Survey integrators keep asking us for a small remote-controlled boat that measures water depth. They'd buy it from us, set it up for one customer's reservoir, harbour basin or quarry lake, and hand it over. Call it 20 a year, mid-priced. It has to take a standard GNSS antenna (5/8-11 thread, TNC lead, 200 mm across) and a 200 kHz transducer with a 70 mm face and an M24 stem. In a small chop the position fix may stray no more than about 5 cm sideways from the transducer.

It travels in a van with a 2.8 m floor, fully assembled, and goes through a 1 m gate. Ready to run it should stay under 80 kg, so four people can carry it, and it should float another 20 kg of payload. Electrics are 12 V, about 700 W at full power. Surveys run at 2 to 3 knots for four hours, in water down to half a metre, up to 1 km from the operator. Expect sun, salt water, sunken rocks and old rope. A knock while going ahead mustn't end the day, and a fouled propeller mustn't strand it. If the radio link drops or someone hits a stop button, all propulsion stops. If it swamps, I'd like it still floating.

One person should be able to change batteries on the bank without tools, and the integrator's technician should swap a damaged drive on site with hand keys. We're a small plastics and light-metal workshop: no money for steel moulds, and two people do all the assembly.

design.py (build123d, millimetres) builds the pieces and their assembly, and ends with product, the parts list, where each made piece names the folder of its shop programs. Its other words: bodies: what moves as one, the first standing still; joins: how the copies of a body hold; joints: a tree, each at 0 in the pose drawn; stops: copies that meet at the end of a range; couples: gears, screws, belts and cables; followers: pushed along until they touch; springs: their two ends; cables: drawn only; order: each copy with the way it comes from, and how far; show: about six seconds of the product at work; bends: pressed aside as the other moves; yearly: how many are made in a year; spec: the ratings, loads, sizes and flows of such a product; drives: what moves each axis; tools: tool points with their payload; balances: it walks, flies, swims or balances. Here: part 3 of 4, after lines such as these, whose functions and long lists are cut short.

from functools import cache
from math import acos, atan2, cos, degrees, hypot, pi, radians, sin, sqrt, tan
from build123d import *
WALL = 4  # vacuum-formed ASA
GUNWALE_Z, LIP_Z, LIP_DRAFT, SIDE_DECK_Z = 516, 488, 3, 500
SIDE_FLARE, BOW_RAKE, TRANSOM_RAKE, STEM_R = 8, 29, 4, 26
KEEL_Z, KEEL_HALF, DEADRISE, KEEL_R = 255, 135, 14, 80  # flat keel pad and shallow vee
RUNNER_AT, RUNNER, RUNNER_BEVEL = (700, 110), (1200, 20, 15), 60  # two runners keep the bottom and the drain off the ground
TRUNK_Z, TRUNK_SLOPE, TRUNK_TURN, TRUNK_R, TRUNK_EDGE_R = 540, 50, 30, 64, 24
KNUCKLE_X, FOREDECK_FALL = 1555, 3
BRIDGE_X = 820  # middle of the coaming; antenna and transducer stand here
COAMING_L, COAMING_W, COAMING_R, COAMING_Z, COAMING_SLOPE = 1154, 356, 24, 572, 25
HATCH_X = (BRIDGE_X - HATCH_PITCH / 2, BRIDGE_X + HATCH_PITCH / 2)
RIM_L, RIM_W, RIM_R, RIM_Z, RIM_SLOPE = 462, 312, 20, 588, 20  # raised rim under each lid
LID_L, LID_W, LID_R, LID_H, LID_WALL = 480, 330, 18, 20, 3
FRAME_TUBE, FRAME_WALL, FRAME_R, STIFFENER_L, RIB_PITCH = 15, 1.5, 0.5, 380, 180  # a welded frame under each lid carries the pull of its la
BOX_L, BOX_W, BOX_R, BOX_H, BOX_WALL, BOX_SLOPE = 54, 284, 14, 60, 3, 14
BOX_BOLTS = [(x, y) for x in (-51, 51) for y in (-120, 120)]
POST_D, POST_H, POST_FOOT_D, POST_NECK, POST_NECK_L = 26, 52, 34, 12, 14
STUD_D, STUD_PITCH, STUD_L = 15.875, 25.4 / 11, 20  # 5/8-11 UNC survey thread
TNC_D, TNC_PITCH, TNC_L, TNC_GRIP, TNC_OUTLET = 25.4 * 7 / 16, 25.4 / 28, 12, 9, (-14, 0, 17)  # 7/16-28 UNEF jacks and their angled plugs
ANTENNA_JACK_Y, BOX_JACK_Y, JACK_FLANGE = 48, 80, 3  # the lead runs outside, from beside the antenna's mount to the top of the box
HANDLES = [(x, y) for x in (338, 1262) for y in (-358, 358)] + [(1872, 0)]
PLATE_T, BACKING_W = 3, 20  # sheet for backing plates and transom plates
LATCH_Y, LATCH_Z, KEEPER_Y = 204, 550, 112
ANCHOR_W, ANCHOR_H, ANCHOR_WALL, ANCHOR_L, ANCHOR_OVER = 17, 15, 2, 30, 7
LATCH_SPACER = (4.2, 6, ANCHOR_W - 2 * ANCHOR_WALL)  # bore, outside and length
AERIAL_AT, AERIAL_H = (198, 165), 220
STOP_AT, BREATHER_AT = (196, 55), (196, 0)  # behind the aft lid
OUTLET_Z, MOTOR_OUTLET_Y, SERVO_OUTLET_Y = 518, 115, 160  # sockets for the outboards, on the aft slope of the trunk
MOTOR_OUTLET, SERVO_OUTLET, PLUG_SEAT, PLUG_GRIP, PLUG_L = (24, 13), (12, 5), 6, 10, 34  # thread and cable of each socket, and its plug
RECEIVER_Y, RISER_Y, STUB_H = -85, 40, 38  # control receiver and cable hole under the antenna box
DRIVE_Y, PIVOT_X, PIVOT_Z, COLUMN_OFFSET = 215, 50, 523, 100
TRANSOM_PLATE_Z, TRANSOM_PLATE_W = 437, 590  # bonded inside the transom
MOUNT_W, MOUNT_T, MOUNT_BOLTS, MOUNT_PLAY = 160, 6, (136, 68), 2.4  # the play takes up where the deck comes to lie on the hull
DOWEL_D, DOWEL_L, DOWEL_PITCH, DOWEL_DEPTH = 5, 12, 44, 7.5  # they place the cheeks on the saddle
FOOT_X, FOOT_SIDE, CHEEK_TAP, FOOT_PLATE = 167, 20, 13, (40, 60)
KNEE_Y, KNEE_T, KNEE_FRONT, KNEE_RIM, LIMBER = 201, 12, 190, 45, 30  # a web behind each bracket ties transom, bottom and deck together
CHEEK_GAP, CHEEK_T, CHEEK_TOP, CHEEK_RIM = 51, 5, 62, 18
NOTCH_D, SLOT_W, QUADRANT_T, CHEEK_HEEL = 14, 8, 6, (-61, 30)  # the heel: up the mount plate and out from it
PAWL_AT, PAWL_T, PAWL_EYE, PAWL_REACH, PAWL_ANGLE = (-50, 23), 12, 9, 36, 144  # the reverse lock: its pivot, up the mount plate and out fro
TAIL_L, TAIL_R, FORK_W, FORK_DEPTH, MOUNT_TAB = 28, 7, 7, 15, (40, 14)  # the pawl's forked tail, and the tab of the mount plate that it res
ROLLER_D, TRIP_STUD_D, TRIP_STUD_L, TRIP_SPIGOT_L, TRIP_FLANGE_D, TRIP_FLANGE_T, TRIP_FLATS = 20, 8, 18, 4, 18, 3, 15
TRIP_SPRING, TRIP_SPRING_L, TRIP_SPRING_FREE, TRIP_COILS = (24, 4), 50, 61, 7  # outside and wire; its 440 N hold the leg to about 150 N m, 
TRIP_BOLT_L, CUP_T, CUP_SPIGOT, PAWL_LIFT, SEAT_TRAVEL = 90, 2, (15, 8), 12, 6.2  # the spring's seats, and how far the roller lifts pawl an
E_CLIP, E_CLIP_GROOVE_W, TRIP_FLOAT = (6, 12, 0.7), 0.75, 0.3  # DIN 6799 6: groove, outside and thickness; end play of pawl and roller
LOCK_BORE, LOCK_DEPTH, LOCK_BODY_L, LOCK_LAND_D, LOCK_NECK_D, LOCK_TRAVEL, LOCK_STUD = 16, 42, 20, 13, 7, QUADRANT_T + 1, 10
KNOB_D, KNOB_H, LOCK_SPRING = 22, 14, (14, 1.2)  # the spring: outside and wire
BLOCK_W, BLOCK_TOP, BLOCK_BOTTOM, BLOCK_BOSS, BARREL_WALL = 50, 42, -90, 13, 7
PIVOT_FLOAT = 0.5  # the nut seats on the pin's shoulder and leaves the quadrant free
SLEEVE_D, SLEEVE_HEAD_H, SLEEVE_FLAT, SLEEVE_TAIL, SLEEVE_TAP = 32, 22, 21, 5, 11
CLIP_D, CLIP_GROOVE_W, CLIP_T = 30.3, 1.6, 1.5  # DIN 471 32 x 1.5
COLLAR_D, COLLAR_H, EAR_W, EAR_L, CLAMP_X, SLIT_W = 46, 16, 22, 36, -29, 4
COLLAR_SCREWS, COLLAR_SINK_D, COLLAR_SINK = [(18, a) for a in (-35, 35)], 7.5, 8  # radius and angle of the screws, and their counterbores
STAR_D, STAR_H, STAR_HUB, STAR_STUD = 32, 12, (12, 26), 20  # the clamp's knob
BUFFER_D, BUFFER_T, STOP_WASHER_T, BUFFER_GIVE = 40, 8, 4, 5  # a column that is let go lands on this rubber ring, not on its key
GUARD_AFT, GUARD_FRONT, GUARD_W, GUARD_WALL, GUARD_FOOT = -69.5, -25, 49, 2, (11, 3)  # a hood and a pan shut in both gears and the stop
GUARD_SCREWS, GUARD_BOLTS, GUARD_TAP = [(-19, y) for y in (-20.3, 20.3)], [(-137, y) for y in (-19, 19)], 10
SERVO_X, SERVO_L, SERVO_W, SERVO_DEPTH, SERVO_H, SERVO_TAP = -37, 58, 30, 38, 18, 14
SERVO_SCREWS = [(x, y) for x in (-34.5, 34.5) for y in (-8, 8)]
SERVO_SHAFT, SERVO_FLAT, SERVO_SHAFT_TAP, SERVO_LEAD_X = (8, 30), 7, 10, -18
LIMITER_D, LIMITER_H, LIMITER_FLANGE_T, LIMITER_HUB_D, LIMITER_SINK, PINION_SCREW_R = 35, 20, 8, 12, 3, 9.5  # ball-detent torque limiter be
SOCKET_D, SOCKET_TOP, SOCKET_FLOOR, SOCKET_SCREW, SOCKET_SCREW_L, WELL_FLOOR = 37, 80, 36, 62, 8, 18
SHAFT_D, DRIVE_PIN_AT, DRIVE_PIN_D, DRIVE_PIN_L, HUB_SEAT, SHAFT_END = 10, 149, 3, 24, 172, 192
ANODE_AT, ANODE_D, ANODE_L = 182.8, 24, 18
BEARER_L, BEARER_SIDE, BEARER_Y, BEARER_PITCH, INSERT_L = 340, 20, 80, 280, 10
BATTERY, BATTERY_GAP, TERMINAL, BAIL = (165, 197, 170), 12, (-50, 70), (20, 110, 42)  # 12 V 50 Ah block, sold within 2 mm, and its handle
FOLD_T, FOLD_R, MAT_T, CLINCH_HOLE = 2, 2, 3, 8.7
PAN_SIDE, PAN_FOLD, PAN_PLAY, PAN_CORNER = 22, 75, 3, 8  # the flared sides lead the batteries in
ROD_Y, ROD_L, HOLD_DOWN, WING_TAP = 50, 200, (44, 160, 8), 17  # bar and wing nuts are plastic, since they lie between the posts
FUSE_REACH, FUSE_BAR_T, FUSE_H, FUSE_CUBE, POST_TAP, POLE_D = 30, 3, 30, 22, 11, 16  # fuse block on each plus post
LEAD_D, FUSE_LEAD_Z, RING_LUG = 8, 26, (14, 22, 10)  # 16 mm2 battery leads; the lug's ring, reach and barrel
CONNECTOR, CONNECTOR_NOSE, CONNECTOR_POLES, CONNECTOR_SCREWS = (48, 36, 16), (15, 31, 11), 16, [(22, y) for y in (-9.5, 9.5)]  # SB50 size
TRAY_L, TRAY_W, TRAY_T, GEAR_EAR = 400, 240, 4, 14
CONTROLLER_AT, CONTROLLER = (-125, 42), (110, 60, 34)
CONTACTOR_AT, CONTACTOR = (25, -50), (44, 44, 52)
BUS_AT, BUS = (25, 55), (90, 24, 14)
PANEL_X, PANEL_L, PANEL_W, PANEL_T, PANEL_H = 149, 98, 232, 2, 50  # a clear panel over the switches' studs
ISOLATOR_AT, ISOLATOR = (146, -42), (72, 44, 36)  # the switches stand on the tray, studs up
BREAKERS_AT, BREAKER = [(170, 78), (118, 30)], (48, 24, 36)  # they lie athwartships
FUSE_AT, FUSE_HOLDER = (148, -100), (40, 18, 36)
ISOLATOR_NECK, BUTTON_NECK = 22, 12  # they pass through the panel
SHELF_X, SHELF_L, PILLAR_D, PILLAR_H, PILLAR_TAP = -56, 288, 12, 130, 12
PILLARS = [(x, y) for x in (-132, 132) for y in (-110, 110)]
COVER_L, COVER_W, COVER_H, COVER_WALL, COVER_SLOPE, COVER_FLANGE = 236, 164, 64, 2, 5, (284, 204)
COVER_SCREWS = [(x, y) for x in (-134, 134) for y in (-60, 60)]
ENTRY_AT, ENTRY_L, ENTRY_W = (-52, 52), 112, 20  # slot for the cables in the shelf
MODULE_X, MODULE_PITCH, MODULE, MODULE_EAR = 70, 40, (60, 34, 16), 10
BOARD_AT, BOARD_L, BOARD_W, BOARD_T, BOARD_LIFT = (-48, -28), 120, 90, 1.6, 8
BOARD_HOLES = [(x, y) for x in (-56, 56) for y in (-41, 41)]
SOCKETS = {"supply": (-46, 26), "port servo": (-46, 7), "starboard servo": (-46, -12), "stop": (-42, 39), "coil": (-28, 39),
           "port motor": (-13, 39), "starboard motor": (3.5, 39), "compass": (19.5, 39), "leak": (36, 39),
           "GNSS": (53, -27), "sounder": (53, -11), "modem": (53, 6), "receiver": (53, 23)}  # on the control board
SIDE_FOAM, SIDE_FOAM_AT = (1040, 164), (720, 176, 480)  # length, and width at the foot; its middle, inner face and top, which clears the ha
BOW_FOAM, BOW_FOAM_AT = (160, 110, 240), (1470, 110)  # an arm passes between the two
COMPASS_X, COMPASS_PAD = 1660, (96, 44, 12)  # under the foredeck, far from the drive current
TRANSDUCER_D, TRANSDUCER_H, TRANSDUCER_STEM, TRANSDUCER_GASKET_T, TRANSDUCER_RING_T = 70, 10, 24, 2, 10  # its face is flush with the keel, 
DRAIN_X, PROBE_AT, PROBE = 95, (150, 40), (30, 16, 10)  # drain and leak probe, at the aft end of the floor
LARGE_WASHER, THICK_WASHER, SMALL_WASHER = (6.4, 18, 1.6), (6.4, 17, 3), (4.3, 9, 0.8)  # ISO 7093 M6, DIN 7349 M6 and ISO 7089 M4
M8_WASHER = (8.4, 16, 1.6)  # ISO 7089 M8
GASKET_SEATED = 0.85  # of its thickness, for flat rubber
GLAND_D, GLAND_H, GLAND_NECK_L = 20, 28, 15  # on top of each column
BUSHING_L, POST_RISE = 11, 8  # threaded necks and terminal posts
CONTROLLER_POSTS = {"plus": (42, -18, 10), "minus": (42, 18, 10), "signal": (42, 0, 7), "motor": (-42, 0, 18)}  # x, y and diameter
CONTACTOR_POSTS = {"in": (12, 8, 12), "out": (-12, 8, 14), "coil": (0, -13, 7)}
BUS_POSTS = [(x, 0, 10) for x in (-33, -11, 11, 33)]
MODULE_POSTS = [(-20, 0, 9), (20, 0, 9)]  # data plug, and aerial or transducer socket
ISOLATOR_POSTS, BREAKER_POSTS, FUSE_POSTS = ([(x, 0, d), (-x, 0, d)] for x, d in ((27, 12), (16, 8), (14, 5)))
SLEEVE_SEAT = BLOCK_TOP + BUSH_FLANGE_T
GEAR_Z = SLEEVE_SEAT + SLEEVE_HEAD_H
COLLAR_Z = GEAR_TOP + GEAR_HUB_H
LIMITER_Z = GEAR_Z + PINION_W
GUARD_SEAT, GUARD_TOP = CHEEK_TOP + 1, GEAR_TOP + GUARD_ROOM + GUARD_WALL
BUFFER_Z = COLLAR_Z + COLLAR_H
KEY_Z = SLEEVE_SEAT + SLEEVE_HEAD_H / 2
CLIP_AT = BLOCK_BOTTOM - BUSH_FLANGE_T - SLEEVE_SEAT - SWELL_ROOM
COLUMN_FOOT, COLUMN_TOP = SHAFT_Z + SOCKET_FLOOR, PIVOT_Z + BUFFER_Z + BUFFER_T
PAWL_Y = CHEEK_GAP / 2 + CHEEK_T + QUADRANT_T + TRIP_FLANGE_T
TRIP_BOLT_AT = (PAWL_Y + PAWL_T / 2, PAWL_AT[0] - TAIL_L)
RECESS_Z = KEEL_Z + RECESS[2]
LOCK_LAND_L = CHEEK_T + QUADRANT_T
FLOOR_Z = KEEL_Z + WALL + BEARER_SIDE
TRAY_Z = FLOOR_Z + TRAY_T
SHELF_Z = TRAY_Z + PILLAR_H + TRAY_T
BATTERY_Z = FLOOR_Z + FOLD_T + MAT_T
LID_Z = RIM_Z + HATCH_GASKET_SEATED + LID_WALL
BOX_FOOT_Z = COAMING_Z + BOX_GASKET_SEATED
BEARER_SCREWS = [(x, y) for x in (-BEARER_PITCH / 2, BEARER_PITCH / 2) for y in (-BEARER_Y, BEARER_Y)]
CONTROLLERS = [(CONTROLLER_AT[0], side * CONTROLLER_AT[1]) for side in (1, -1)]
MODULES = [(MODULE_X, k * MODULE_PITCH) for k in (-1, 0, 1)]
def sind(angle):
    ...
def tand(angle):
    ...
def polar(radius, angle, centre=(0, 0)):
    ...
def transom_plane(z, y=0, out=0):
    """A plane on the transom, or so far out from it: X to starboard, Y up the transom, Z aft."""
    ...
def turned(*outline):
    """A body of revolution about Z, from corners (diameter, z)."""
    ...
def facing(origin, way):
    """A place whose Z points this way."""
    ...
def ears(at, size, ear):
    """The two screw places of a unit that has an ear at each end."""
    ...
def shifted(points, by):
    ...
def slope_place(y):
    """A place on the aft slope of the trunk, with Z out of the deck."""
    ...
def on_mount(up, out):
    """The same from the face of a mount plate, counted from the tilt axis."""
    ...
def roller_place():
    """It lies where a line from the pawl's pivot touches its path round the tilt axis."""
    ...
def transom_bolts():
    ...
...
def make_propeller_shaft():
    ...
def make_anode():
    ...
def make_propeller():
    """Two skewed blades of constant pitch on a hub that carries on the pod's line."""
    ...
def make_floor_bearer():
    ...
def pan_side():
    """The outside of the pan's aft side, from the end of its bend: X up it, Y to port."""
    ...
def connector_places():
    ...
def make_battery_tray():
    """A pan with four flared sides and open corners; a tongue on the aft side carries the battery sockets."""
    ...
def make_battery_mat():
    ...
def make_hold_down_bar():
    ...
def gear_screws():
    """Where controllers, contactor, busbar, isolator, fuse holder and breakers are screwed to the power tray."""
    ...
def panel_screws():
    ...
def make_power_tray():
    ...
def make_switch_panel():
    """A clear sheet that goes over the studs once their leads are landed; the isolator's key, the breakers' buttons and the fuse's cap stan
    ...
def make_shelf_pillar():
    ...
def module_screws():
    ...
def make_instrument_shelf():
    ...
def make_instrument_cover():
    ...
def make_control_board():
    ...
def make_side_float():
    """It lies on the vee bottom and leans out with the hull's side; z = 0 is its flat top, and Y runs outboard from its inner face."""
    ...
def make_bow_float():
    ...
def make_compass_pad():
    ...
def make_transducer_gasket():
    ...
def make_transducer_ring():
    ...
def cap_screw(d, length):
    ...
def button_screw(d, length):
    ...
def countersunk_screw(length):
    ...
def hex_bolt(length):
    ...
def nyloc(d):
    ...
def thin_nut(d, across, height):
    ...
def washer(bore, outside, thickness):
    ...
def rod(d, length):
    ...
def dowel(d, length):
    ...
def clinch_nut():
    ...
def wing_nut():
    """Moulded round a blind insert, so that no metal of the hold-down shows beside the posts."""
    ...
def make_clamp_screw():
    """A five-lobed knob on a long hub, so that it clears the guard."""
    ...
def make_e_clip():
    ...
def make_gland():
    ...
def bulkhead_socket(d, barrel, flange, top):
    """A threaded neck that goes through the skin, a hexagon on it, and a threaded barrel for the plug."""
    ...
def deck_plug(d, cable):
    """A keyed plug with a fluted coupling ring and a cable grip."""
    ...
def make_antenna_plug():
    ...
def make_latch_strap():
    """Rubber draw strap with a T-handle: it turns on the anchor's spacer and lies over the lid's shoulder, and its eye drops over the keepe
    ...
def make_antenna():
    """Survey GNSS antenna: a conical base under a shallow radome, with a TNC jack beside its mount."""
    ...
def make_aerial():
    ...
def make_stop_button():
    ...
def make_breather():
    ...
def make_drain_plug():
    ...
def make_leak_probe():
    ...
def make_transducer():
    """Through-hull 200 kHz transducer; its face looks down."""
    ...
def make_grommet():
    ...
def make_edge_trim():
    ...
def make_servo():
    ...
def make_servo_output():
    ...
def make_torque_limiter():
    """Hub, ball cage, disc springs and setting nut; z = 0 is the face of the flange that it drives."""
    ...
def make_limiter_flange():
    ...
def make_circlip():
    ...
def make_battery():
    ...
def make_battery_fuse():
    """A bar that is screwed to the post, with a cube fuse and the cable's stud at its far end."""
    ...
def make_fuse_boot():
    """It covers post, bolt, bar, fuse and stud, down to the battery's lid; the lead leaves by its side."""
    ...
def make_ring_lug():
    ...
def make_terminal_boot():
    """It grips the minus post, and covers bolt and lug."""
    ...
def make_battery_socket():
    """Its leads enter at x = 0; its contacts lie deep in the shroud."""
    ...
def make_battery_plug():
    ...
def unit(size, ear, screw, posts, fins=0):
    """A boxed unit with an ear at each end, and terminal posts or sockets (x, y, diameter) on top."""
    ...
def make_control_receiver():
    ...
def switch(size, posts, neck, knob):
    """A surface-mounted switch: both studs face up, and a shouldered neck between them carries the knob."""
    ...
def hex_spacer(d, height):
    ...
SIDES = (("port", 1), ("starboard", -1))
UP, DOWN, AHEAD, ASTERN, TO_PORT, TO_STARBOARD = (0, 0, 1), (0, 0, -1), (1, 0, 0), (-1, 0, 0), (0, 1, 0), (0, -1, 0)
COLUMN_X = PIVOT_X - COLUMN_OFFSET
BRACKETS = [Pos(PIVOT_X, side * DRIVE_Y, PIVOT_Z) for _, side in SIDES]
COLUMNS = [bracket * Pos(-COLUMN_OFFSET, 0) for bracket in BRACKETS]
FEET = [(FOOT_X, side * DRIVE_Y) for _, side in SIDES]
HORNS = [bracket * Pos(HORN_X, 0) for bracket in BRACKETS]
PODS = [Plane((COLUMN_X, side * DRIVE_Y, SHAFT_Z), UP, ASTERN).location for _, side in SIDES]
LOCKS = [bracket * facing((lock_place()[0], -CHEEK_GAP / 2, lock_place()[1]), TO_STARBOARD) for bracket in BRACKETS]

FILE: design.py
PAWLS = [bracket * Plane.XZ.offset(PAWL_Y).location * Location(on_mount(*PAWL_AT), TRANSOM_RAKE) for bracket in BRACKETS]
ROLLERS = [bracket * Plane.XZ.offset(PAWL_Y).location * Pos(*roller_place()) for bracket in BRACKETS]
PAWL_STUDS = [pawl * Pos(0, 0, -TRIP_FLANGE_T - QUADRANT_T) for pawl in PAWLS]
ROLLER_STUDS = [roller * Pos(0, 0, -TRIP_FLANGE_T) for roller in ROLLERS]
TRANSOM = transom_plane(TRANSOM_PLATE_Z).location
MOUNTS = [transom_plane(TRANSOM_PLATE_Z, side * DRIVE_Y).location for _, side in SIDES]
TRIP_SPRINGS = [mount * Pos(*TRIP_BOLT_AT, MOUNT_T + 2 * TAIL_R + CUP_T) for mount in MOUNTS]
FLIP = Rot(180, 0, 0)
LIDS = [Pos(x, 0, LID_Z - LID_WALL) for x in HATCH_X]
TRAY, PAN = Pos(HATCH_X[0], 0, TRAY_Z), Pos(HATCH_X[1], 0, FLOOR_Z)
SHELF = Pos(HATCH_X[0] + SHELF_X, 0, SHELF_Z)
BREAKERS = [TRAY * Location(place, -side * 90) for place, (_, side) in zip(BREAKERS_AT, SIDES)]
BOARD = SHELF * Pos(*BOARD_AT, BOARD_LIFT)
BATTERIES = [Pos(HATCH_X[1] + way * (BATTERY[0] + BATTERY_GAP) / 2, 0, BATTERY_Z) for way in (-1, 1)]  # posts aft, away from the compass
FUSES = [battery * Location((TERMINAL[0], -TERMINAL[1], BATTERY[2] + POST_RISE), (0, 0, 180)) for battery in BATTERIES]
LUGS = [battery * Location((*TERMINAL, BATTERY[2] + POST_RISE), (0, 0, -90)) for battery in BATTERIES]
CONNECTORS = [PAN * pan_side().location * Pos(*place) for place in connector_places()]
BOX_TOP = Pos(BRIDGE_X, 0, BOX_FOOT_Z + BOX_H)
BOX_JACK = BOX_TOP * Pos(0, BOX_JACK_Y)
ANTENNA_PLUGS = [BOX_TOP * Pos(0, ANTENNA_JACK_Y, POST_H + TNC_GRIP) * FLIP, BOX_JACK * Pos(0, 0, JACK_FLANGE + TNC_L - TNC_GRIP)]
RECEIVER = Location((BRIDGE_X, RECEIVER_Y, COAMING_Z), (0, 0, 90))
FOREDECK = Location((COMPASS_X, 0, TRUNK_Z - WALL - (COMPASS_X - KNUCKLE_X) * tand(FOREDECK_FALL)), (0, FOREDECK_FALL, 0)) * FLIP
COMPASS = FOREDECK * Pos(0, 0, COMPASS_PAD[2])
TRANSDUCER = Pos(BRIDGE_X, 0, RECESS_Z - TRANSDUCER_GASKET_T * GASKET_SEATED)
MOTOR_OUTLETS = [slope_place(side * MOTOR_OUTLET_Y) for _, side in SIDES]
SERVO_OUTLETS = [slope_place(side * SERVO_OUTLET_Y) for _, side in SIDES]
DECK_PARTS = [Pos(*at, TRUNK_Z) for at in (AERIAL_AT, BREATHER_AT, STOP_AT)]
FLOATS = [Location((SIDE_FOAM_AT[0], side * SIDE_FOAM_AT[1], SIDE_FOAM_AT[2]), (0, 0, 90 - side * 90)) for _, side in SIDES]


def each(frames, *places):
    return [frame * place for frame in frames for place in places]


def at(z, points=((0, 0),), turn=Location()):
    return [Pos(x, y, z) * turn for x, y in points]


def on_cheeks(points, out):
    return [facing((x, side * (CHEEK_GAP / 2 + out), z), (0, side, 0)) for side in (1, -1) for x, z in points]


def copies_of(piece, places):
    return [piece.moved(place) for place in places]


if __name__ == "__main__":
    module = unit(MODULE, MODULE_EAR, 3, MODULE_POSTS)
    assembly = Compound(children=[
        Location() * make_hull(),  # Hull-1
        Location() * make_deck(),  # Deck-1
        *copies_of(make_keel_runner(), at(KEEL_Z, [(RUNNER_AT[0], side * RUNNER_AT[1]) for _, side in SIDES])),  # Keel runner
        *copies_of(make_hatch_lid(), at(LID_Z - LID_H, [(x, 0) for x in HATCH_X])),  # Hatch lid
        *copies_of(make_lid_stiffener(), each(LIDS, Pos(0, KEEPER_Y), Pos(0, -KEEPER_Y))),  # Lid stiffener
        *copies_of(make_lid_rib(), each(LIDS, *at(0, [(k * RIB_PITCH, 0) for k in (-1, 0, 1)], Rot(0, 0, 90)))),  # Lid rib
        *copies_of(make_hatch_gasket(), at(RIM_Z, [(x, 0) for x in HATCH_X])),  # Hatch gasket
        *copies_of(make_latch_anchor(), each(latch_places(), Pos(0, 0, TRUNK_Z - LATCH_Z))),  # Latch anchor
        *copies_of(make_latch_strap(), latch_places()),  # Latch strap
        *copies_of(washer(*LATCH_SPACER), [facing(place.position - (LATCH_SPACER[2] / 2, 0, 0), AHEAD) for place in latch_places()]),  # Latch spacer
        *copies_of(button_screw(4, 25), [facing(place.position + (ANCHOR_W / 2, 0, 0), AHEAD) for place in latch_places()]),  # Latch screw
        *copies_of(nyloc(4), [facing(place.position - (ANCHOR_W / 2, 0, 0), ASTERN) for place in latch_places()]),  # Latch nut
        *copies_of(make_latch_keeper(), each(latch_places(), Pos(0, KEEPER_Y - LATCH_Y, LID_Z - LATCH_Z))),  # Latch keeper
        *copies_of(button_screw(4, 10), each(LIDS, *at(-FRAME_WALL, [(0, KEEPER_Y), (0, -KEEPER_Y)], FLIP))),  # Keeper screw
        *copies_of(button_screw(4, 16), at(TRUNK_Z + ANCHOR_WALL, anchor_bolts())),  # Anchor bolt
        *copies_of(washer(*SMALL_WASHER), at(TRUNK_Z - WALL, anchor_bolts(), FLIP) + at(COAMING_Z - WALL, shifted(BOX_BOLTS, (BRIDGE_X, 0)), FLIP)),  # Deck washer
        *copies_of(nyloc(4), at(TRUNK_Z - WALL - SMALL_WASHER[2], anchor_bolts(), FLIP)),  # Anchor nut
        *copies_of(washer(*LARGE_WASHER), at(SIDE_DECK_Z, handle_feet())),  # Handle washer
        *copies_of(make_handle(), at(SIDE_DECK_Z + LARGE_WASHER[2], HANDLES)),  # Handle
        *copies_of(make_backing_plate(), at(SIDE_DECK_Z - WALL - PLATE_T, HANDLES)),  # Backing plate
        *copies_of(cap_screw(6, 20), at(SIDE_DECK_Z - WALL - PLATE_T, handle_feet(), FLIP)),  # Handle screw
        Location((BRIDGE_X, 0, BOX_FOOT_Z)) * make_antenna_box(),  # Antenna box-1
        Location((BRIDGE_X, 0, COAMING_Z)) * make_box_gasket(),  # Box gasket-1
        *copies_of(button_screw(4, 16), at(BOX_FOOT_Z + BOX_WALL, shifted(BOX_BOLTS, (BRIDGE_X, 0)))),  # Box bolt
        *copies_of(nyloc(4), at(COAMING_Z - WALL - SMALL_WASHER[2], shifted(BOX_BOLTS, (BRIDGE_X, 0)), FLIP)),  # Box nut
        BOX_TOP * make_antenna_post(),  # Antenna post-1
        BOX_TOP * Pos(0, 0, -BOX_WALL - PLATE_T) * make_post_plate(),  # Post plate-1
        BOX_TOP * Pos(0, 0, -BOX_WALL - PLATE_T) * FLIP * thin_nut(12, 18, 6),  # Post nut-1
        BOX_TOP * Pos(0, 0, POST_H) * make_antenna(),  # GNSS antenna-1
        BOX_JACK * bulkhead_socket(12, TNC_D, JACK_FLANGE, JACK_FLANGE + TNC_L),  # Antenna jack-1
        *copies_of(make_antenna_plug(), ANTENNA_PLUGS),  # Antenna plug
        FOREDECK * make_compass_pad(),  # Compass pad-1
        COMPASS * module,  # Compass-1
        *copies_of(button_screw(3, 12), each([COMPASS], *at(3, ears((0, 0), MODULE, MODULE_EAR)))),  # Compass bolt
        RECEIVER * make_control_receiver(),  # Control receiver-1
        *copies_of(button_screw(3, 12), at(COAMING_Z + 3, receiver_bolts())),  # Receiver bolt
        *copies_of(nyloc(3), at(COAMING_Z - WALL, receiver_bolts(), FLIP)),  # Receiver nut
        Location((BRIDGE_X, RISER_Y, COAMING_Z)) * make_grommet(),  # Grommet-1
        DECK_PARTS[0] * make_aerial(),  # Whip aerial-1
        DECK_PARTS[1] * make_breather(),  # Breather-1
        DECK_PARTS[2] * make_stop_button(),  # Stop button-1
        *copies_of(bulkhead_socket(MOTOR_OUTLET[0], MOTOR_OUTLET[0], 4, PLUG_SEAT + PLUG_GRIP), MOTOR_OUTLETS),  # Motor socket
        *copies_of(bulkhead_socket(SERVO_OUTLET[0], SERVO_OUTLET[0], 4, PLUG_SEAT + PLUG_GRIP), SERVO_OUTLETS),  # Servo socket
        *copies_of(deck_plug(*MOTOR_OUTLET), each(MOTOR_OUTLETS, Pos(0, 0, PLUG_SEAT))),  # Motor plug
        *copies_of(deck_plug(*SERVO_OUTLET), each(SERVO_OUTLETS, Pos(0, 0, PLUG_SEAT))),  # Servo plug
        *copies_of(thin_nut(MOTOR_OUTLET[0], 30, 5), each(MOTOR_OUTLETS, Pos(0, 0, -WALL) * FLIP)),  # Socket nut
        *copies_of(thin_nut(12, 17, 5), each(SERVO_OUTLETS + DECK_PARTS[:2], Pos(0, 0, -WALL) * FLIP) + [BOX_JACK * Pos(0, 0, -BOX_WALL) * FLIP]),  # Small locknut
        DECK_PARTS[2] * Pos(0, 0, -WALL) * FLIP * thin_nut(22, 27, 5),  # Switch nut-1
        Location((DRAIN_X, 0, KEEL_Z)) * FLIP * make_drain_plug(),  # Drain plug-1
        Location((DRAIN_X, 0, KEEL_Z + WALL)) * thin_nut(20, 26, 6),  # Large locknut-1
        Location((*PROBE_AT, KEEL_Z + WALL)) * make_leak_probe(),  # Leak probe-1
        TRANSDUCER * make_transducer(),  # Transducer-1
        Location((BRIDGE_X, 0, RECESS_Z - TRANSDUCER_GASKET_T)) * make_transducer_gasket(),  # Transducer gasket-1
        Location((BRIDGE_X, 0, RECESS_Z + WALL)) * make_transducer_ring(),  # Transducer ring-1
        Location((BRIDGE_X, 0, RECESS_Z + WALL + TRANSDUCER_RING_T)) * thin_nut(TRANSDUCER_STEM, 36, 10),  # Transducer nut-1
        *copies_of(make_side_float(), FLOATS),  # Side float
        *copies_of(make_bow_float(), at(TRUNK_Z - WALL, [(BOW_FOAM_AT[0], side * BOW_FOAM_AT[1]) for _, side in SIDES])),  # Bow float
        # stern frame and brackets
        TRANSOM * Pos(0, 0, -WALL - PLATE_T) * make_transom_plate(),  # Transom plate-1
        *copies_of(make_foot_plate(), at(TRUNK_Z - WALL - PLATE_T, FEET)),  # Foot plate
        *copies_of(make_knee(), [Plane.XZ.offset(-side * KNEE_Y - KNEE_T / 2).location for _, side in SIDES]),  # Knee
        *copies_of(clinch_nut(), each([TRANSOM], *at(-WALL - PLATE_T, transom_bolts(), FLIP))),  # Transom nut
        *copies_of(clinch_nut(), at(TRUNK_Z - WALL - PLATE_T, FEET, FLIP)),  # Foot nut
        *copies_of(make_mount_plate(), MOUNTS),  # Mount plate

        *copies_of(countersunk_screw(16), each(MOUNTS, *at(0, mount_screws(), FLIP))),  # Mount screw
        *copies_of(make_saddle(), each(MOUNTS, Pos(0, 0, MOUNT_T))),  # Saddle
        *copies_of(dowel(DOWEL_D, DOWEL_L), each(BRACKETS, *on_cheeks(cheek_dowels(), -DOWEL_DEPTH))),  # Cheek dowel
        *copies_of(washer(*THICK_WASHER), each([TRANSOM], *at(MOUNT_T, transom_bolts()))),  # Transom washer
        *copies_of(cap_screw(6, 25), each([TRANSOM], *at(MOUNT_T + THICK_WASHER[2], transom_bolts()))),  # Transom bolt
        *copies_of(make_bracket_foot(), at(TRUNK_Z, FEET, Rot(0, 0, 90))),  # Bracket foot
        *copies_of(button_screw(6, 35), at(TRUNK_Z + FOOT_SIDE + THICK_WASHER[2], FEET)),  # Foot bolt
        *copies_of(washer(*THICK_WASHER), at(TRUNK_Z + FOOT_SIDE, FEET)),  # Foot washer
        *copies_of(make_cheek(), each(BRACKETS, *[Plane.XZ.offset(y).location for y in (-CHEEK_GAP / 2 - CHEEK_T, CHEEK_GAP / 2)])),  # Cheek
        *copies_of(button_screw(5, 16), each(BRACKETS, *on_cheeks(cheek_screws(), CHEEK_T))),  # Cheek screw
        *copies_of(make_quadrant(), each(BRACKETS, Plane.XZ.offset(CHEEK_GAP / 2 + CHEEK_T).location)),  # Quadrant
        *copies_of(make_pawl_stud(), PAWL_STUDS),  # Pawl stud
        *copies_of(make_roller_stud(), ROLLER_STUDS),  # Roller stud
        *copies_of(washer(*M8_WASHER), each(PAWL_STUDS, Pos(0, 0, -CHEEK_T) * FLIP)),  # Pawl washer
        *copies_of(nyloc(8), each(PAWL_STUDS, Pos(0, 0, -CHEEK_T - M8_WASHER[2]) * FLIP)),  # Pawl nut
        *copies_of(washer(*M8_WASHER), each(ROLLER_STUDS, Pos(0, 0, -QUADRANT_T) * FLIP)),  # Roller washer
        *copies_of(nyloc(8), each(ROLLER_STUDS, Pos(0, 0, -QUADRANT_T - M8_WASHER[2]) * FLIP)),  # Roller nut
        *copies_of(make_trip_pawl(), PAWLS),  # Trip pawl
        *copies_of(make_trip_roller(), ROLLERS),  # Trip roller
        *copies_of(make_e_clip(), each(PAWLS, Pos(0, 0, PAWL_T + TRIP_FLOAT))),  # Pawl clip
        *copies_of(make_e_clip(), each(ROLLERS, Pos(0, 0, PAWL_T + TRIP_FLOAT))),  # Roller clip
        *copies_of(countersunk_screw(TRIP_BOLT_L), each(MOUNTS, Pos(*TRIP_BOLT_AT) * FLIP)),  # Trip bolt
        *copies_of(make_spring_seat(), each(TRIP_SPRINGS, Pos(0, 0, -CUP_T), Pos(0, 0, TRIP_SPRING_L + CUP_T) * FLIP)),  # Spring seat
        *copies_of(make_trip_spring(), TRIP_SPRINGS),  # Trip spring
        *copies_of(nyloc(6), each(TRIP_SPRINGS, Pos(0, 0, TRIP_SPRING_L + CUP_T))),  # Trip nut
        *copies_of(make_pivot_pin(), each(BRACKETS, facing((0, -CHEEK_GAP / 2 - CHEEK_T - QUADRANT_T, 0), TO_PORT))),  # Pivot pin
        *copies_of(washer(*M8_WASHER), each(BRACKETS, facing((0, CHEEK_GAP / 2 + CHEEK_T + PIVOT_FLOAT, 0), TO_PORT))),  # Pivot washer
        *copies_of(nyloc(8), each(BRACKETS, facing((0, CHEEK_GAP / 2 + CHEEK_T + PIVOT_FLOAT + M8_WASHER[2], 0), TO_PORT))),  # Pivot nut
        # tilt blocks and steering
        *copies_of(make_tilt_block(), BRACKETS),  # Tilt block
        *copies_of(make_lock_pin(), LOCKS),  # Lock pin
        *copies_of(make_lock_knob(), each(LOCKS, Pos(0, 0, LOCK_LAND_L + LOCK_TRAVEL))),  # Lock knob
        *copies_of(make_lock_spring(), each(LOCKS, Pos(0, 0, -LOCK_BODY_L) * FLIP)),  # Lock spring
        *copies_of(make_column_bush(), each(COLUMNS, Pos(0, 0, BLOCK_TOP), Pos(0, 0, BLOCK_BOTTOM) * FLIP)),  # Column bush
        *copies_of(make_steering_sleeve(), each(COLUMNS, Pos(0, 0, SLEEVE_SEAT))),  # Steering sleeve
        *copies_of(make_circlip(), each(COLUMNS, Location((0, 0, SLEEVE_SEAT + CLIP_AT - CLIP_T), (0, 0, 180)))),  # Circlip
        *copies_of(make_steering_gear(), each(COLUMNS, Pos(0, 0, GEAR_Z))),  # Steering gear
        *copies_of(make_tiller_collar(), each(COLUMNS, Pos(0, 0, COLLAR_Z))),  # Tiller collar
        *copies_of(cap_screw(4, 40), each(COLUMNS, *at(BUFFER_Z - COLLAR_SINK, [polar(*p) for p in COLLAR_SCREWS]))),  # Collar screw
        *copies_of(make_clamp_screw(), each(COLUMNS, facing((CLAMP_X, -EAR_W / 2, COLLAR_Z + COLLAR_H / 2), TO_STARBOARD))),  # Clamp screw
        *copies_of(button_screw(5, 10), each(COLUMNS, facing((-SLEEVE_FLAT, 0, KEY_Z), ASTERN))),  # Key screw
        *copies_of(make_servo(), each(BRACKETS, Pos(SERVO_X, 0, BLOCK_TOP))),  # Servo
        *copies_of(cap_screw(4, 16), each(BRACKETS, *at(BLOCK_TOP + 4, shifted(SERVO_SCREWS, (SERVO_X, 0))))),  # Servo screw
        *copies_of(make_servo_output(), each(HORNS, Pos(0, 0, BLOCK_TOP + SERVO_H))),  # Servo output
        *copies_of(make_steering_pinion(), each(HORNS, Pos(0, 0, GEAR_Z))),  # Steering pinion
        *copies_of(cap_screw(3, 16), each(HORNS, *at(GEAR_Z, pinion_screws(), FLIP))),  # Pinion screw
        *copies_of(make_torque_limiter(), each(HORNS, Pos(0, 0, LIMITER_Z))),  # Torque limiter
        *copies_of(make_limiter_flange(), each(HORNS, Pos(0, 0, LIMITER_Z))),  # Limiter flange
        *copies_of(button_screw(4, 12), each(HORNS, Pos(0, 0, LIMITER_Z + LIMITER_H - LIMITER_SINK))),  # Limiter screw
        *copies_of(make_gear_pan(), BRACKETS),  # Gear pan
        *copies_of(make_gear_guard(), BRACKETS),  # Gear guard
        *copies_of(button_screw(3, 25), each(BRACKETS, *at(GUARD_TOP, GUARD_BOLTS))),  # Guard bolt
        *copies_of(button_screw(3, 10), each(BRACKETS, *at(BLOCK_TOP + GUARD_FOOT[1], GUARD_SCREWS))),  # Guard screw
        # columns and pods
        *copies_of(make_column(), each(COLUMNS, Pos(0, 0, COLUMN_FOOT - PIVOT_Z))),  # Column
        *copies_of(make_buffer_ring(), each(COLUMNS, Pos(0, 0, BUFFER_Z))),  # Buffer ring
        *copies_of(make_stop_washer(), each(COLUMNS, Pos(0, 0, BUFFER_Z + BUFFER_T))),  # Stop washer
        *copies_of(make_gland(), each(COLUMNS, Pos(0, 0, BUFFER_Z + BUFFER_T + STOP_WASHER_T))),  # Motor cable gland
        *copies_of(make_motor_pod(), PODS),  # Motor pod
        *copies_of(rod(5, SOCKET_SCREW_L), each(PODS, Pos(SOCKET_SCREW, 0, SOCKET_D / 2))),  # Socket screw
        *copies_of(make_propeller_shaft(), PODS),  # Propeller shaft
        *copies_of(dowel(DRIVE_PIN_D, DRIVE_PIN_L), each(PODS, facing((0, -DRIVE_PIN_L / 2, DRIVE_PIN_AT), (0, 1, 0)))),  # Drive pin
        *copies_of(make_propeller(), PODS),  # Propeller
        *copies_of(washer(*M8_WASHER), each(PODS, Pos(0, 0, HUB_SEAT))),  # Propeller washer
        *copies_of(nyloc(8), each(PODS, Pos(0, 0, HUB_SEAT + M8_WASHER[2]))),  # Propeller nut
        *copies_of(make_anode(), each(PODS, Pos(0, 0, ANODE_AT))),  # Anode
        # batteries and switchgear
        *copies_of(make_floor_bearer(), at(KEEL_Z + WALL, [(x, y) for x in HATCH_X for y in (BEARER_Y, -BEARER_Y)])),  # Floor bearer
        *copies_of(turned((5, 0), (6, 0), (6, -INSERT_L), (5, -INSERT_L)), at(FLOOR_Z, [p for x in HATCH_X for p in shifted(BEARER_SCREWS, (x, 0))])),  # Insert
        *copies_of(button_screw(5, 12), each([TRAY], *at(0, BEARER_SCREWS)) + each([PAN], *at(FOLD_T, BEARER_SCREWS))),  # Tray screw
        PAN * make_battery_tray(),  # Battery tray-1
        PAN * Pos(0, 0, FOLD_T) * make_battery_mat(),  # Battery mat-1
        *copies_of(clinch_nut(), each([PAN], *at(0, [(0, ROD_Y), (0, -ROD_Y)], FLIP))),  # Clinch nut
        *copies_of(rod(6, ROD_L), each([PAN], *at(ROD_L - 5, [(0, ROD_Y), (0, -ROD_Y)]))),  # Hold-down rod
        *copies_of(make_battery(), BATTERIES),  # Battery
        *copies_of(make_battery_fuse(), FUSES),  # Battery fuse
        *copies_of(make_ring_lug(), LUGS),  # Ring lug
        *copies_of(hex_bolt(12), each(FUSES + LUGS, Pos(0, 0, FUSE_BAR_T))),  # Terminal screw
        *copies_of(make_fuse_boot(), FUSES),  # Fuse boot
        *copies_of(make_terminal_boot(), LUGS),  # Terminal boot
        *copies_of(make_battery_socket(), CONNECTORS),  # Battery socket
        *copies_of(make_battery_plug(), CONNECTORS),  # Battery plug
        *copies_of(button_screw(3, 25), each(CONNECTORS, *at(-FOLD_T, CONNECTOR_SCREWS, FLIP))),  # Connector bolt
        *copies_of(nyloc(3), each(CONNECTORS, *at(CONNECTOR[2], CONNECTOR_SCREWS))),  # Connector nut
        Location((HATCH_X[1], 0, BATTERY_Z + BATTERY[2])) * make_hold_down_bar(),  # Hold-down bar-1
        *copies_of(wing_nut(), at(BATTERY_Z + BATTERY[2] + HOLD_DOWN[2], [(HATCH_X[1], ROD_Y), (HATCH_X[1], -ROD_Y)])),  # Wing nut
        TRAY * Pos(0, 0, -TRAY_T) * make_power_tray(),  # Power tray-1
        *copies_of(unit(CONTROLLER, GEAR_EAR, 4, CONTROLLER_POSTS.values(), fins=7), each([TRAY], *at(0, CONTROLLERS))),  # Motor controller
        TRAY * Pos(*CONTACTOR_AT) * unit(CONTACTOR, GEAR_EAR, 4, CONTACTOR_POSTS.values()),  # Contactor-1
        TRAY * Pos(*BUS_AT) * unit(BUS, GEAR_EAR, 4, BUS_POSTS),  # Negative busbar-1
        *copies_of(button_screw(4, 8), each([TRAY], *at(3, gear_screws()), *at(PANEL_H + PANEL_T, panel_screws()))),  # Switchgear screw
        *copies_of(hex_spacer(4, PANEL_H), each([TRAY], *at(0, panel_screws()))),  # Panel spacer
        TRAY * Pos(0, 0, PANEL_H) * make_switch_panel(),  # Switch panel-1
        TRAY * Pos(*ISOLATOR_AT) * switch(ISOLATOR, ISOLATOR_POSTS, ISOLATOR_NECK, (19, 7, 26)),  # Isolator-1
        *copies_of(switch(BREAKER, BREAKER_POSTS, BUTTON_NECK, (7, 7, 10)), BREAKERS),  # Breaker
        TRAY * Pos(*FUSE_AT) * switch(FUSE_HOLDER, FUSE_POSTS, BUTTON_NECK, (8, 8, 14)),  # Fuse holder-1
        # instruments
        *copies_of(make_shelf_pillar(), each([SHELF], *at(TRAY_Z - SHELF_Z, PILLARS))),  # Shelf pillar
        *copies_of(button_screw(5, 12), each([SHELF], *at(FLOOR_Z - SHELF_Z, PILLARS, FLIP), *at(0, PILLARS))),  # Pillar screw
        SHELF * Pos(0, 0, -TRAY_T) * make_instrument_shelf(),  # Instrument shelf-1
        SHELF * Pos(*ENTRY_AT) * make_edge_trim(),  # Edge trim-1
        *copies_of(hex_spacer(3, BOARD_LIFT), each([BOARD], *at(-BOARD_LIFT, BOARD_HOLES))),  # Board spacer
        BOARD * make_control_board(),  # Control board-1
        SHELF * Pos(*MODULES[0]) * module,  # GNSS receiver-1
        SHELF * Pos(*MODULES[1]) * module,  # Echo sounder-1
        SHELF * Pos(*MODULES[2]) * module,  # Radio modem-1
        *copies_of(button_screw(3, 6), each([BOARD], *at(BOARD_T, BOARD_HOLES)) + each([SHELF], *at(3, module_screws()))),  # Instrument screw
        SHELF * make_instrument_cover(),  # Instrument cover-1
        *copies_of(button_screw(4, 8), each([SHELF], *at(COVER_WALL, COVER_SCREWS))),  # Cover screw
    ])


# ======== Wiring

def spot(frame, x=0, y=0, z=0):
    return (frame * Pos(x, y, z)).position


def lay(corners, d, body="hull"):
    """Points and directions along straight runs, joined by bends of over three diameters."""
    corners, radius = [Vector(c) for c in corners], 3.25 * d
    ways = [(b - a).normalized() for a, b in zip(corners, corners[1:])]
    points = [(corners[0], ways[0])]
    for corner, before, after in zip(corners[1:], ways, ways[1:]):
        back = radius * tand(before.get_angle(after) / 2)
        points += [(corner - before * back, before), (corner + after * back, after)]
    points.append((corners[-1], ways[-1]))
    kept = [p for p, q in zip(points, points[1:]) if (p[0] - q[0]).length > 1] + points[-1:]
    return [[body, [round(v, 2) for v in p], [round(v, 3) for v in way]] for p, way in kept]


def cable(d, colour, *corners, body="hull"):
    return {"d": d, "finish": colour + " rubber", "through": lay(corners, d, body)}


def over(point, z):
    return (point[0], point[1], z) if isinstance(point, tuple) else (point.X, point.Y, z)


def arch(start, z, end):
    return [start, over(start, z), over(end, z), end]


def post(frame, place, size, z=POST_RISE, dx=0):
    return spot(frame, place[0] + dx, place[1], size[2] + z)


def socket(name, dy=0):
    return spot(BOARD, SOCKETS[name][0], SOCKETS[name][1] + dy, BOARD_T + 0.5)


def through_shelf(start, lane, high, low, aside=None):
    """From a socket under the instrument cover, over and down through the slot in the shelf, and across to this Y."""
    slot = spot(SHELF, ENTRY_AT[0] + (lane - 7) * 6.8, ENTRY_AT[1])
    return [start, over(start, SHELF_Z + high), over(slot, SHELF_Z + high), over(slot, SHELF_Z - low), *([] if aside is None else [(slot.X, aside, SHELF_Z - low)])]


def flank(frame, place, size, angle):
    """The side of a terminal post, toward this bearing from the bow."""
    return post(frame, place, size, 5) + Vector(polar(place[2] / 2, angle))


def battery_cables(k):
    """A battery's own two leads end in its plug; the boat's run from the socket to the isolator and the busbar."""
    side, mouth = 2 * k - 1, 2 * CONNECTOR[0] - CONNECTOR_NOSE[0]
    pole = lambda way, x: spot(CONNECTORS[k], x, way * CONNECTOR_POLES / 2, CONNECTOR[2] / 2)
    in_line = lambda way, z: pole(way, (z - pole(way, 0).Z) / sind(PAN_FOLD))
    plus, minus = spot(FUSES[k], -FUSE_REACH, -4, FUSE_LEAD_Z), spot(LUGS[k], RING_LUG[1], 0, RING_LUG[2] / 2 + 1)
    isolator, bus = flank(TRAY * Pos(*ISOLATOR_AT), ISOLATOR_POSTS[0], ISOLATOR, 45 * side), flank(TRAY * Pos(*BUS_AT), BUS_POSTS[2 + k], BUS, -90)
    red = [(plus.X, -5, plus.Z), (1080, 0, 510), in_line(-1, 510)] if k else [(plus.X, -18, plus.Z), in_line(-1, plus.Z)]
    black = [(minus.X, 10, minus.Z), (1080, 10, 510), in_line(1, 510)] if k else [(minus.X, pole(1, 0).Y, minus.Z), in_line(1, minus.Z)]
    lane = 5 * side - 8
    return [
        cable(LEAD_D, "red", plus, *red, pole(-1, mouth)),
        cable(LEAD_D, "black", minus, *black, pole(1, mouth)),
        cable(LEAD_D, "red", pole(-1, 0), in_line(-1, bus.Z), (790, pole(-1, 0).Y, isolator.Z), (720, isolator.Y, isolator.Z), isolator),
        cable(LEAD_D, "black", pole(1, 0), in_line(1, bus.Z), (790, pole(1, 0).Y, bus.Z), (720, lane, bus.Z), (bus.X, lane, bus.Z), bus),
    ]


def drive_cables(k, name, side):
    controller, contactor = TRAY * Pos(*CONTROLLERS[k]), TRAY * Pos(*CONTACTOR_AT)
    feed, (into, out) = flank(contactor, CONTACTOR_POSTS["out"], CONTACTOR, 90 + 30 * side), (flank(BREAKERS[k], place, BREAKER, 180) for place in BREAKER_POSTS)
    plus, motor = post(controller, CONTROLLER_POSTS["plus"], CONTROLLER, 5, 5), post(controller, CONTROLLER_POSTS["motor"], CONTROLLER)
    large, small, y, plug = MOTOR_OUTLETS[k], SERVO_OUTLETS[k], side * DRIVE_Y, PLUG_SEAT + PLUG_L
    top, nipple = COLUMN_TOP + STOP_WASHER_T + GLAND_H, spot(BRACKETS[k], SERVO_LEAD_X, 0, BLOCK_TOP + SERVO_H + 5)
    loop = lay([spot(large, z=plug), spot(large, z=62), (-30, side * 125, 565), (-156, side * 138, 618), (-130, side * 156, top + 43),
                (COLUMN_X, y, top + 43), (COLUMN_X, y, COLUMN_FOOT + 6)], MOTOR_OUTLET[1])
    for point in loop[-5:]:
        point[0] = name + " column"
    lead = lay([spot(small, z=plug), spot(small, z=65), (5, side * 164, nipple.Z + 35), over(nipple, nipple.Z + 35), nipple], SERVO_OUTLET[1])
    for point in lead[-4:]:
        point[0] = name + " tilt block"
    signal = post(controller, CONTROLLER_POSTS["signal"], CONTROLLER)
    return [
        cable(6, "red", feed, (feed.X, 10 * side, feed.Z), (555 - 5 * side, into.Y - 14, feed.Z), (595, into.Y, into.Z), into),
        cable(6, "red", out, (475, out.Y, out.Z), (450, plus.Y, plus.Z), plus),
        cable(6, "black", *arch(post(TRAY * Pos(*BUS_AT), BUS_POSTS[k], BUS), 348 + 8 * k, post(controller, CONTROLLER_POSTS["minus"], CONTROLLER))),
        cable(MOTOR_OUTLET[1], "black", motor, over(motor, 372), spot(large, z=-150), spot(large, z=-BUSHING_L)),
        {"d": MOTOR_OUTLET[1], "finish": "black rubber", "through": loop},
        *[cable(4, colour, spot(PODS[k], SOCKET_FLOOR + 6, dy), spot(PODS[k], WELL_FLOOR, dy), body=name + " column") for colour, dy in (("red", 3), ("black", -3))],
        cable(SERVO_OUTLET[1], "black", *through_shelf(socket(name + " servo"), k, 44 + 7 * k, 18), (285, 60 * side, SHELF_Z - 18), (225, 150 * side, 455),
              spot(small, z=-60), spot(small, z=-BUSHING_L)),
        {"d": SERVO_OUTLET[1], "finish": "black rubber", "through": lead},
        cable(3, "grey", *through_shelf(socket(name + " motor"), 8 - k, 36 - 6 * k, 48), over(signal, SHELF_Z - 48), signal),
    ]


def boat_cables():
    contactor, bus, isolator, holder = (TRAY * Pos(*place) for place in (CONTACTOR_AT, BUS_AT, ISOLATOR_AT, FUSE_AT))
    switched, main = flank(isolator, ISOLATOR_POSTS[1], ISOLATOR, 180), flank(contactor, CONTACTOR_POSTS["in"], CONTACTOR, 0)
    fuse, back, coil = flank(holder, FUSE_POSTS[1], FUSE_HOLDER, 180), post(bus, BUS_POSTS[2], BUS), post(contactor, CONTACTOR_POSTS["coil"], CONTACTOR)
    plug = lambda k, end: post(SHELF * Pos(*MODULES[k]), MODULE_POSTS[end], MODULE)
    stop, aerial, compass = spot(DECK_PARTS[2], z=-40), spot(DECK_PARTS[0], z=-BUSHING_L), post(COMPASS, MODULE_POSTS[0], MODULE)
    receiver, jack, probe = post(RECEIVER, MODULE_POSTS[1], MODULE), spot(BOX_JACK, z=-BUSHING_L), (*PROBE_AT, KEEL_Z + WALL + PROBE[2] + POST_RISE)
    upper, lower = (spot(place, *TNC_OUTLET) for place in ANTENNA_PLUGS)
    riser = lambda dy, z: (BRIDGE_X, RISER_Y + dy, z)
    aside = lambda y, low: [(530, y - 28, SHELF_Z - low), (595, y - 28, SHELF_Z - low), (625, y, SHELF_Z - low), (720, y, SHELF_Z - low)]  # to port, clear of the switches
    return [
        cable(LEAD_D, "red", switched, (592, main.Y, switched.Z), (562, main.Y, main.Z), main),
        cable(3.5, "red", flank(isolator, ISOLATOR_POSTS[1], ISOLATOR, -55), flank(holder, FUSE_POSTS[0], FUSE_HOLDER, 125)),
        cable(3.5, "red", *through_shelf(socket("supply", 2), 2, 30, 74, -92), (580, -92, fuse.Z), (605, fuse.Y, fuse.Z), fuse),
        cable(3.5, "black", *through_shelf(socket("supply", -2), 3, 35, 54, 78), (500, 78, SHELF_Z - 54), over(back, SHELF_Z - 54), back),
        cable(4, "grey", *through_shelf(socket("stop"), 5, 25, 28, 22), (290, 15, SHELF_Z - 28), over(stop, 440), stop),
        cable(3, "grey", *through_shelf(socket("coil"), 6, 26, 34), over(coil, SHELF_Z - 34), coil),
        cable(4, "grey", *through_shelf(socket("compass"), 9, 32, 13, 96), *aside(124, 13), (900, 160, 440), (1310, 160, 440), (1375, 0, 460),
              spot(COMPASS, MODULE_POSTS[0][0], 0, 48), compass),
        cable(3, "grey", *through_shelf(socket("leak"), 10, 26, 42, 85), (290, 85, SHELF_Z - 42), over(probe, 320), probe),
        cable(3, "grey", *through_shelf(socket("receiver"), 11, 38, 12, 88), *aside(116, 12), riser(-3.5, SHELF_Z - 12),
              riser(-3.5, 611), over(receiver, 611), receiver),
        cable(5, "black", *through_shelf(plug(0, 1), 12, 56, 21, 90), *aside(118, 21), riser(2.5, SHELF_Z - 21), riser(2.5, 595), over(jack, 602), jack),
        cable(5, "black", upper, upper + (-48, 0, 0), lower + (-48, 0, 0), lower),
        cable(5, "blue", *through_shelf(plug(1, 1), 13, 50, 38, 90), *aside(118, 38), (BRIDGE_X, 0, SHELF_Z - 38), spot(TRANSDUCER, z=42)),
        cable(5, "black", *through_shelf(plug(2, 1), 14, 44, 30, 92), (280, 92, SHELF_Z - 30), (262, 125, 485), over(aerial, 485), aerial),
        *[cable(3, "grey", *arch(socket(name), SHELF_Z + 37, plug(k, 0))) for k, name in enumerate(("GNSS", "sounder", "modem"))],
    ]


# ======== The product

RED, BLACK, STAINLESS, ALLOY, BRONZE = "#e5391f plastic", "black plastic", "stainless steel 316", "aluminium 6061-T6", "phosphor bronze"
SHEET, EXTRUDED, ACETAL, RUBBER, PAINT, ANODISED = "aluminium 5052-H32", "aluminium 6063-T6", "acetal (POM)", "rubber EPDM", "black paint", "black anodised"


def made(name, material, finish=None, **more):
    return {name: {"folder": name.lower().replace(" ", "_").replace("-", "_"), "material": material, "finish": finish or material, **more}}


def standard(names, size):
    return {name: {"bought": size, "material": STAINLESS, "finish": "stainless steel"} for name in names.split(", ")}


def bought(name, what, grams, finish=BLACK, *threads, **more):
    return {name: {"bought": what, "grams": grams, "finish": finish, **({"threads": list(threads)} if threads else {}), **more}}


def thread(male, d, pitch, z0, z1, x=0, y=0):
    return {"male": male, "d": d, "pitch": pitch, "from": [x, y, z0], "to": [x, y, z1]}


def neck(d, way=-1):
    return thread(True, d, 1.5, 0, way * BUSHING_L)


def tnc(male, z0, z1, y=0):
    return thread(male, round(TNC_D, 2), round(TNC_PITCH, 3), z0, z1, 0, y)


def outlet(name, what, d, grams):
    """A bulkhead socket and its plug."""
    return {**bought(f"{name} socket", f"keyed bulkhead socket M{d} x 1.5, IP68, {what}", grams, BLACK, neck(d), thread(True, d, 1.5, PLUG_SEAT, PLUG_SEAT + PLUG_GRIP)),
            **bought(f"{name} plug", f"keyed cable plug with screw ring, IP68, {what}", grams, BLACK, thread(False, d, 1.5, 0, PLUG_GRIP))}


POD = "saltwater trolling motor lower unit, sealed permanent-magnet motor 12 V 26 A 312 W, 25 mm socket"
SERVO = "sealed steering servo 12 V 3 A, 5 N m at 120 deg/s, 8 N m peak, 270 deg travel, 300:1 metal gears, potentiometer, 8 mm shaft with flat"
LIMITER = "stainless ball-detent torque limiter, set to 6.5 N m, re-engages at one angle only, 8 mm bore with flat"
PIECES = {
    **made("Hull", "ASA", RED), **made("Deck", "ASA", RED), **made("Hatch lid", "ASA", RED), **made("Antenna box", "ASA", RED), **made("Keel runner", "ABS", BLACK),
    **made("Hatch gasket", "foam", "black foam"), **made("Box gasket", "foam", "black foam"), **made("Transducer gasket", RUBBER, "black rubber"),
    # The floats are cut from closed-cell polyethylene plank of 30 kg/m3: 1040 g for a side block, 127 g for a bow block; a dense grade breaks the 80 kg limit
    **made("Battery mat", RUBBER, "black rubber"), **made("Side float", "foam", "white foam"), **made("Bow float", "foam", "white foam"),
    **made("Antenna post", ALLOY, ANODISED, threads=[thread(True, POST_NECK, 1, -2.5, -POST_NECK_L), thread(True, STUD_D, round(STUD_PITCH, 3), POST_H + 4, POST_H + STUD_L)]),
    **made("Lid stiffener", EXTRUDED), **made("Lid rib", EXTRUDED), **made("Post plate", SHEET), **made("Compass pad", "ABS", "grey plastic"),
    **made("Handle", STAINLESS, PAINT), **made("Backing plate", SHEET), **made("Latch anchor", EXTRUDED, ANODISED), **made("Latch keeper", ALLOY, ANODISED),
    **made("Transom plate", SHEET), **made("Foot plate", SHEET), **made("Knee", "ABS", "grey plastic"), **made("Mount plate", SHEET, PAINT),
    **made("Saddle", ALLOY, PAINT), **made("Bracket foot", ALLOY, PAINT), **made("Cheek", ALLOY, PAINT), **made("Quadrant", ALLOY, PAINT),
    **made("Trip pawl", STAINLESS), **made("Pawl stud", STAINLESS), **made("Roller stud", STAINLESS), **made("Trip roller", BRONZE),
    **made("Trip spring", "stainless steel 304"), **made("Spring seat", STAINLESS), **made("Gear pan", "PA12", BLACK),
    **made("Pivot pin", STAINLESS), **made("Tilt block", "PA6-GF30", BLACK),
    **made("Lock pin", STAINLESS, threads=[thread(True, 5, 0.8, LOCK_LAND_L + LOCK_TRAVEL + 2, LOCK_LAND_L + LOCK_TRAVEL + LOCK_STUD)]),
    **made("Lock knob", ALLOY, ANODISED, threads=[thread(False, 5, 0.8, 0, KNOB_H)]),
    **made("Lock spring", "stainless steel 304"), **made("Column bush", ACETAL, BLACK), **made("Steering sleeve", ALLOY, ANODISED),
    **made("Tiller collar", ALLOY, ANODISED), **made("Steering pinion", STAINLESS), **made("Steering gear", ALLOY, ANODISED), **made("Gear guard", "PA12", BLACK),
    **made("Column", ALLOY, ANODISED), **made("Buffer ring", RUBBER, "black rubber"), **made("Stop washer", SHEET, ANODISED),
    **made("Transducer ring", ACETAL, BLACK), **made("Floor bearer", "ABS", "grey plastic"),
    **made("Battery tray", SHEET), **made("Hold-down bar", ACETAL, BLACK), **made("Power tray", SHEET), **made("Switch panel", "PC", "clear"), **made("Shelf pillar", ALLOY),
    **made("Instrument shelf", SHEET), **made("Instrument cover", "PC", "clear"), **made("Control board", "FR4", "green plastic"),
    **standard("Instrument screw", "ISO7380 M3x6"), **standard("Guard screw", "ISO7380 M3x10"), **standard("Compass bolt, Receiver bolt", "ISO7380 M3x12"),
    **standard("Switchgear screw, Cover screw", "ISO7380 M4x8"), **standard("Keeper screw", "ISO7380 M4x10"),
    **standard("Anchor bolt, Box bolt", "ISO7380 M4x16"), **standard("Latch screw", "ISO7380 M4x25"), **standard("Tray screw, Pillar screw", "ISO7380 M5x12"),
    **standard("Cheek screw", "ISO7380 M5x16"), **standard("Foot bolt", "ISO7380 M6x35"), **standard("Pinion screw", "ISO4762 M3x16"),
    **standard("Servo screw", "ISO4762 M4x16"), **standard("Collar screw", "ISO4762 M4x40"), **standard("Key screw", "ISO7380 M5x10"),
    **standard("Handle screw", "ISO4762 M6x20"), **standard("Transom bolt", "ISO4762 M6x25"), **standard("Mount screw", "ISO10642 M6x16"),
    **standard("Socket screw", f"ISO4026 M5x{SOCKET_SCREW_L}"), **standard("Hold-down rod", f"ROD M6x{ROD_L}"),

    **standard("Guard bolt, Connector bolt", "ISO7380 M3x25"), **standard("Limiter screw", "ISO7380 M4x12"), **standard("Trip bolt", f"ISO10642 M6x{TRIP_BOLT_L}"),
    **standard("Receiver nut, Connector nut", "ISO10511 M3"), **standard("Trip nut", "ISO7040 M6"), **standard("Anchor nut, Box nut, Latch nut", "ISO10511 M4"),
    **standard("Pivot nut, Propeller nut, Pawl nut, Roller nut", "ISO7040 M8"), **standard("Post nut", "ISO4035 M12x1"),
    **standard("Pivot washer, Propeller washer, Pawl washer, Roller washer", "ISO7089 M8"), **standard("Clinch nut, Transom nut, Foot nut", "CLINCH M6"),
    **standard("Deck washer", "ISO7089 M4"), **standard("Terminal screw", "ISO4017 M6x12"), **standard("Drive pin", f"ISO2338 {DRIVE_PIN_D}x{DRIVE_PIN_L}"),
    **standard("Cheek dowel", f"ISO2338 {DOWEL_D}x{DOWEL_L}"), **standard("Pawl clip, Roller clip", f"DIN6799 {E_CLIP[0]}"),
    "Insert": {"bought": f"INSERT M5x{INSERT_L}"},
    **bought("Handle washer", "large washer ISO 7093 M6, blackened", 3, "blackened steel", material=STAINLESS),
    **bought("Foot washer", "thick washer DIN 7349 M6", 4.6, "stainless steel", material=STAINLESS),
    **bought("Transom washer", "thick washer DIN 7349 M6", 4.6, "stainless steel", material=STAINLESS),
    **bought("Latch spacer", "round spacer for M4, 6 x 13", 1.5, "stainless steel", material=STAINLESS),
    **bought("Circlip", f"circlip DIN 471 {SLEEVE_D} x {CLIP_T}", 4, "stainless steel", material="stainless spring steel 301", flexible=True),
    **bought("Clamp screw", f"star knob {STAR_D} with long hub and stainless stud M5 x {STAR_STUD}", 18, BLACK, thread(True, 5, 0.8, 0, -STAR_STUD)),
    **bought("Board spacer", "hexagon spacer M3 x 8, male and female", 2, "brass", thread(True, 3, 0.5, 0, -5), thread(False, 3, 0.5, BOARD_LIFT, BOARD_LIFT - 6)),
    **bought("Panel spacer", "nylon hexagon spacer M4 x 50, male and female", 3, BLACK, thread(True, 4, 0.7, 0, -5), thread(False, 4, 0.7, PANEL_H, PANEL_H - 8), material="PA6"),
    **bought("Wing nut", "nylon wing knob with blind M6 insert", 9, BLACK, thread(False, 6, 1, 0, WING_TAP)),
    **bought("Latch strap", "rubber draw latch strap with T-handle and eye, 86 free, 105 N at 115", 20, "black rubber", material=RUBBER),
    **bought("Grommet", "rubber grommet 20 x 14", 3, "black rubber", material=RUBBER),
    **bought("Edge trim", f"rubber edge trim for {TRAY_T} mm sheet", 4, "black rubber", material=RUBBER),
    **bought("Motor cable gland", "stainless cable gland M20 x 1.5, long thread, IP68, blackened", 55, "blackened steel", thread(True, GLAND_D, 1.5, 0, -GLAND_NECK_L), material=STAINLESS),
    **outlet("Motor", "two poles 60 A", MOTOR_OUTLET[0], 40), **outlet("Servo", "three poles 5 A", SERVO_OUTLET[0], 9),
    **bought("Antenna jack", "TNC bulkhead jack M12 x 1.5, IP67", 18, "nickel", neck(12), tnc(True, JACK_FLANGE, JACK_FLANGE + TNC_L)),
    **bought("Antenna plug", "right-angle TNC plug with boot, IP67", 20, BLACK, tnc(False, 0, TNC_GRIP)),
    **bought("Small locknut", "nylon locknut M12 x 1.5", 1, BLACK, thread(False, 12, 1.5, 0, 5), material="PA6"),
    **bought("Large locknut", "nylon locknut M20 x 1.5", 2, BLACK, thread(False, 20, 1.5, 0, 6), material="PA6"),
    **bought("Switch nut", "nylon locknut M22 x 1.5", 2, BLACK, thread(False, 22, 1.5, 0, 5), material="PA6"),
    **bought("Socket nut", "nylon locknut M24 x 1.5", 3, BLACK, thread(False, MOTOR_OUTLET[0], 1.5, 0, 5), material="PA6"),
    **bought("Transducer nut", "nylon nut M24 x 1.5", 8, BLACK, thread(False, TRANSDUCER_STEM, 1.5, 0, 10), material="PA6"),
    **bought("Drain plug", "nylon drain socket M20 x 1.5 with seal and flush screw-in bung", 9, BLACK, neck(20), material="PA6"),
    **bought("Breather", "membrane breather vent M12 x 1.5", 3, BLACK, neck(12), material="PA6"),
    **bought("Leak probe", "bilge water probe, two electrodes, potted", 10),
    **bought("GNSS antenna", "survey GNSS antenna L1/L2, 5/8-11 socket, TNC jack", 550, "#efe3b8 plastic", thread(False, STUD_D, round(STUD_PITCH, 3), 0, STUD_L + 2),
             tnc(True, 0, TNC_L, ANTENNA_JACK_Y)),
    **bought("Whip aerial", "900 MHz whip aerial, bulkhead base M12", 35, BLACK, neck(12)),
    **bought("Transducer", "through-hull echo sounder transducer 200 kHz, M24 stem", 300, BLACK, thread(True, TRANSDUCER_STEM, 1.5, 4, 34)),
    **bought("Compass", "sealed tilt-compensated electronic compass 12 V 0.4 W, NMEA 0183", 50),
    **bought("GNSS receiver", "RTK GNSS receiver module 12 V 2 W, NMEA 0183", 60, "yellow plastic"),
    **bought("Echo sounder", "single-beam echo sounder module 200 kHz 12 V 3 W, NMEA 0183", 70, "blue plastic"),
    **bought("Radio modem", "900 MHz radio modem 12 V 3 W, RS232", 55, "grey plastic"),
    **bought("Control receiver", "2.4 GHz long-range remote control receiver 5 V 0.3 W, upright stub aerial", 30),
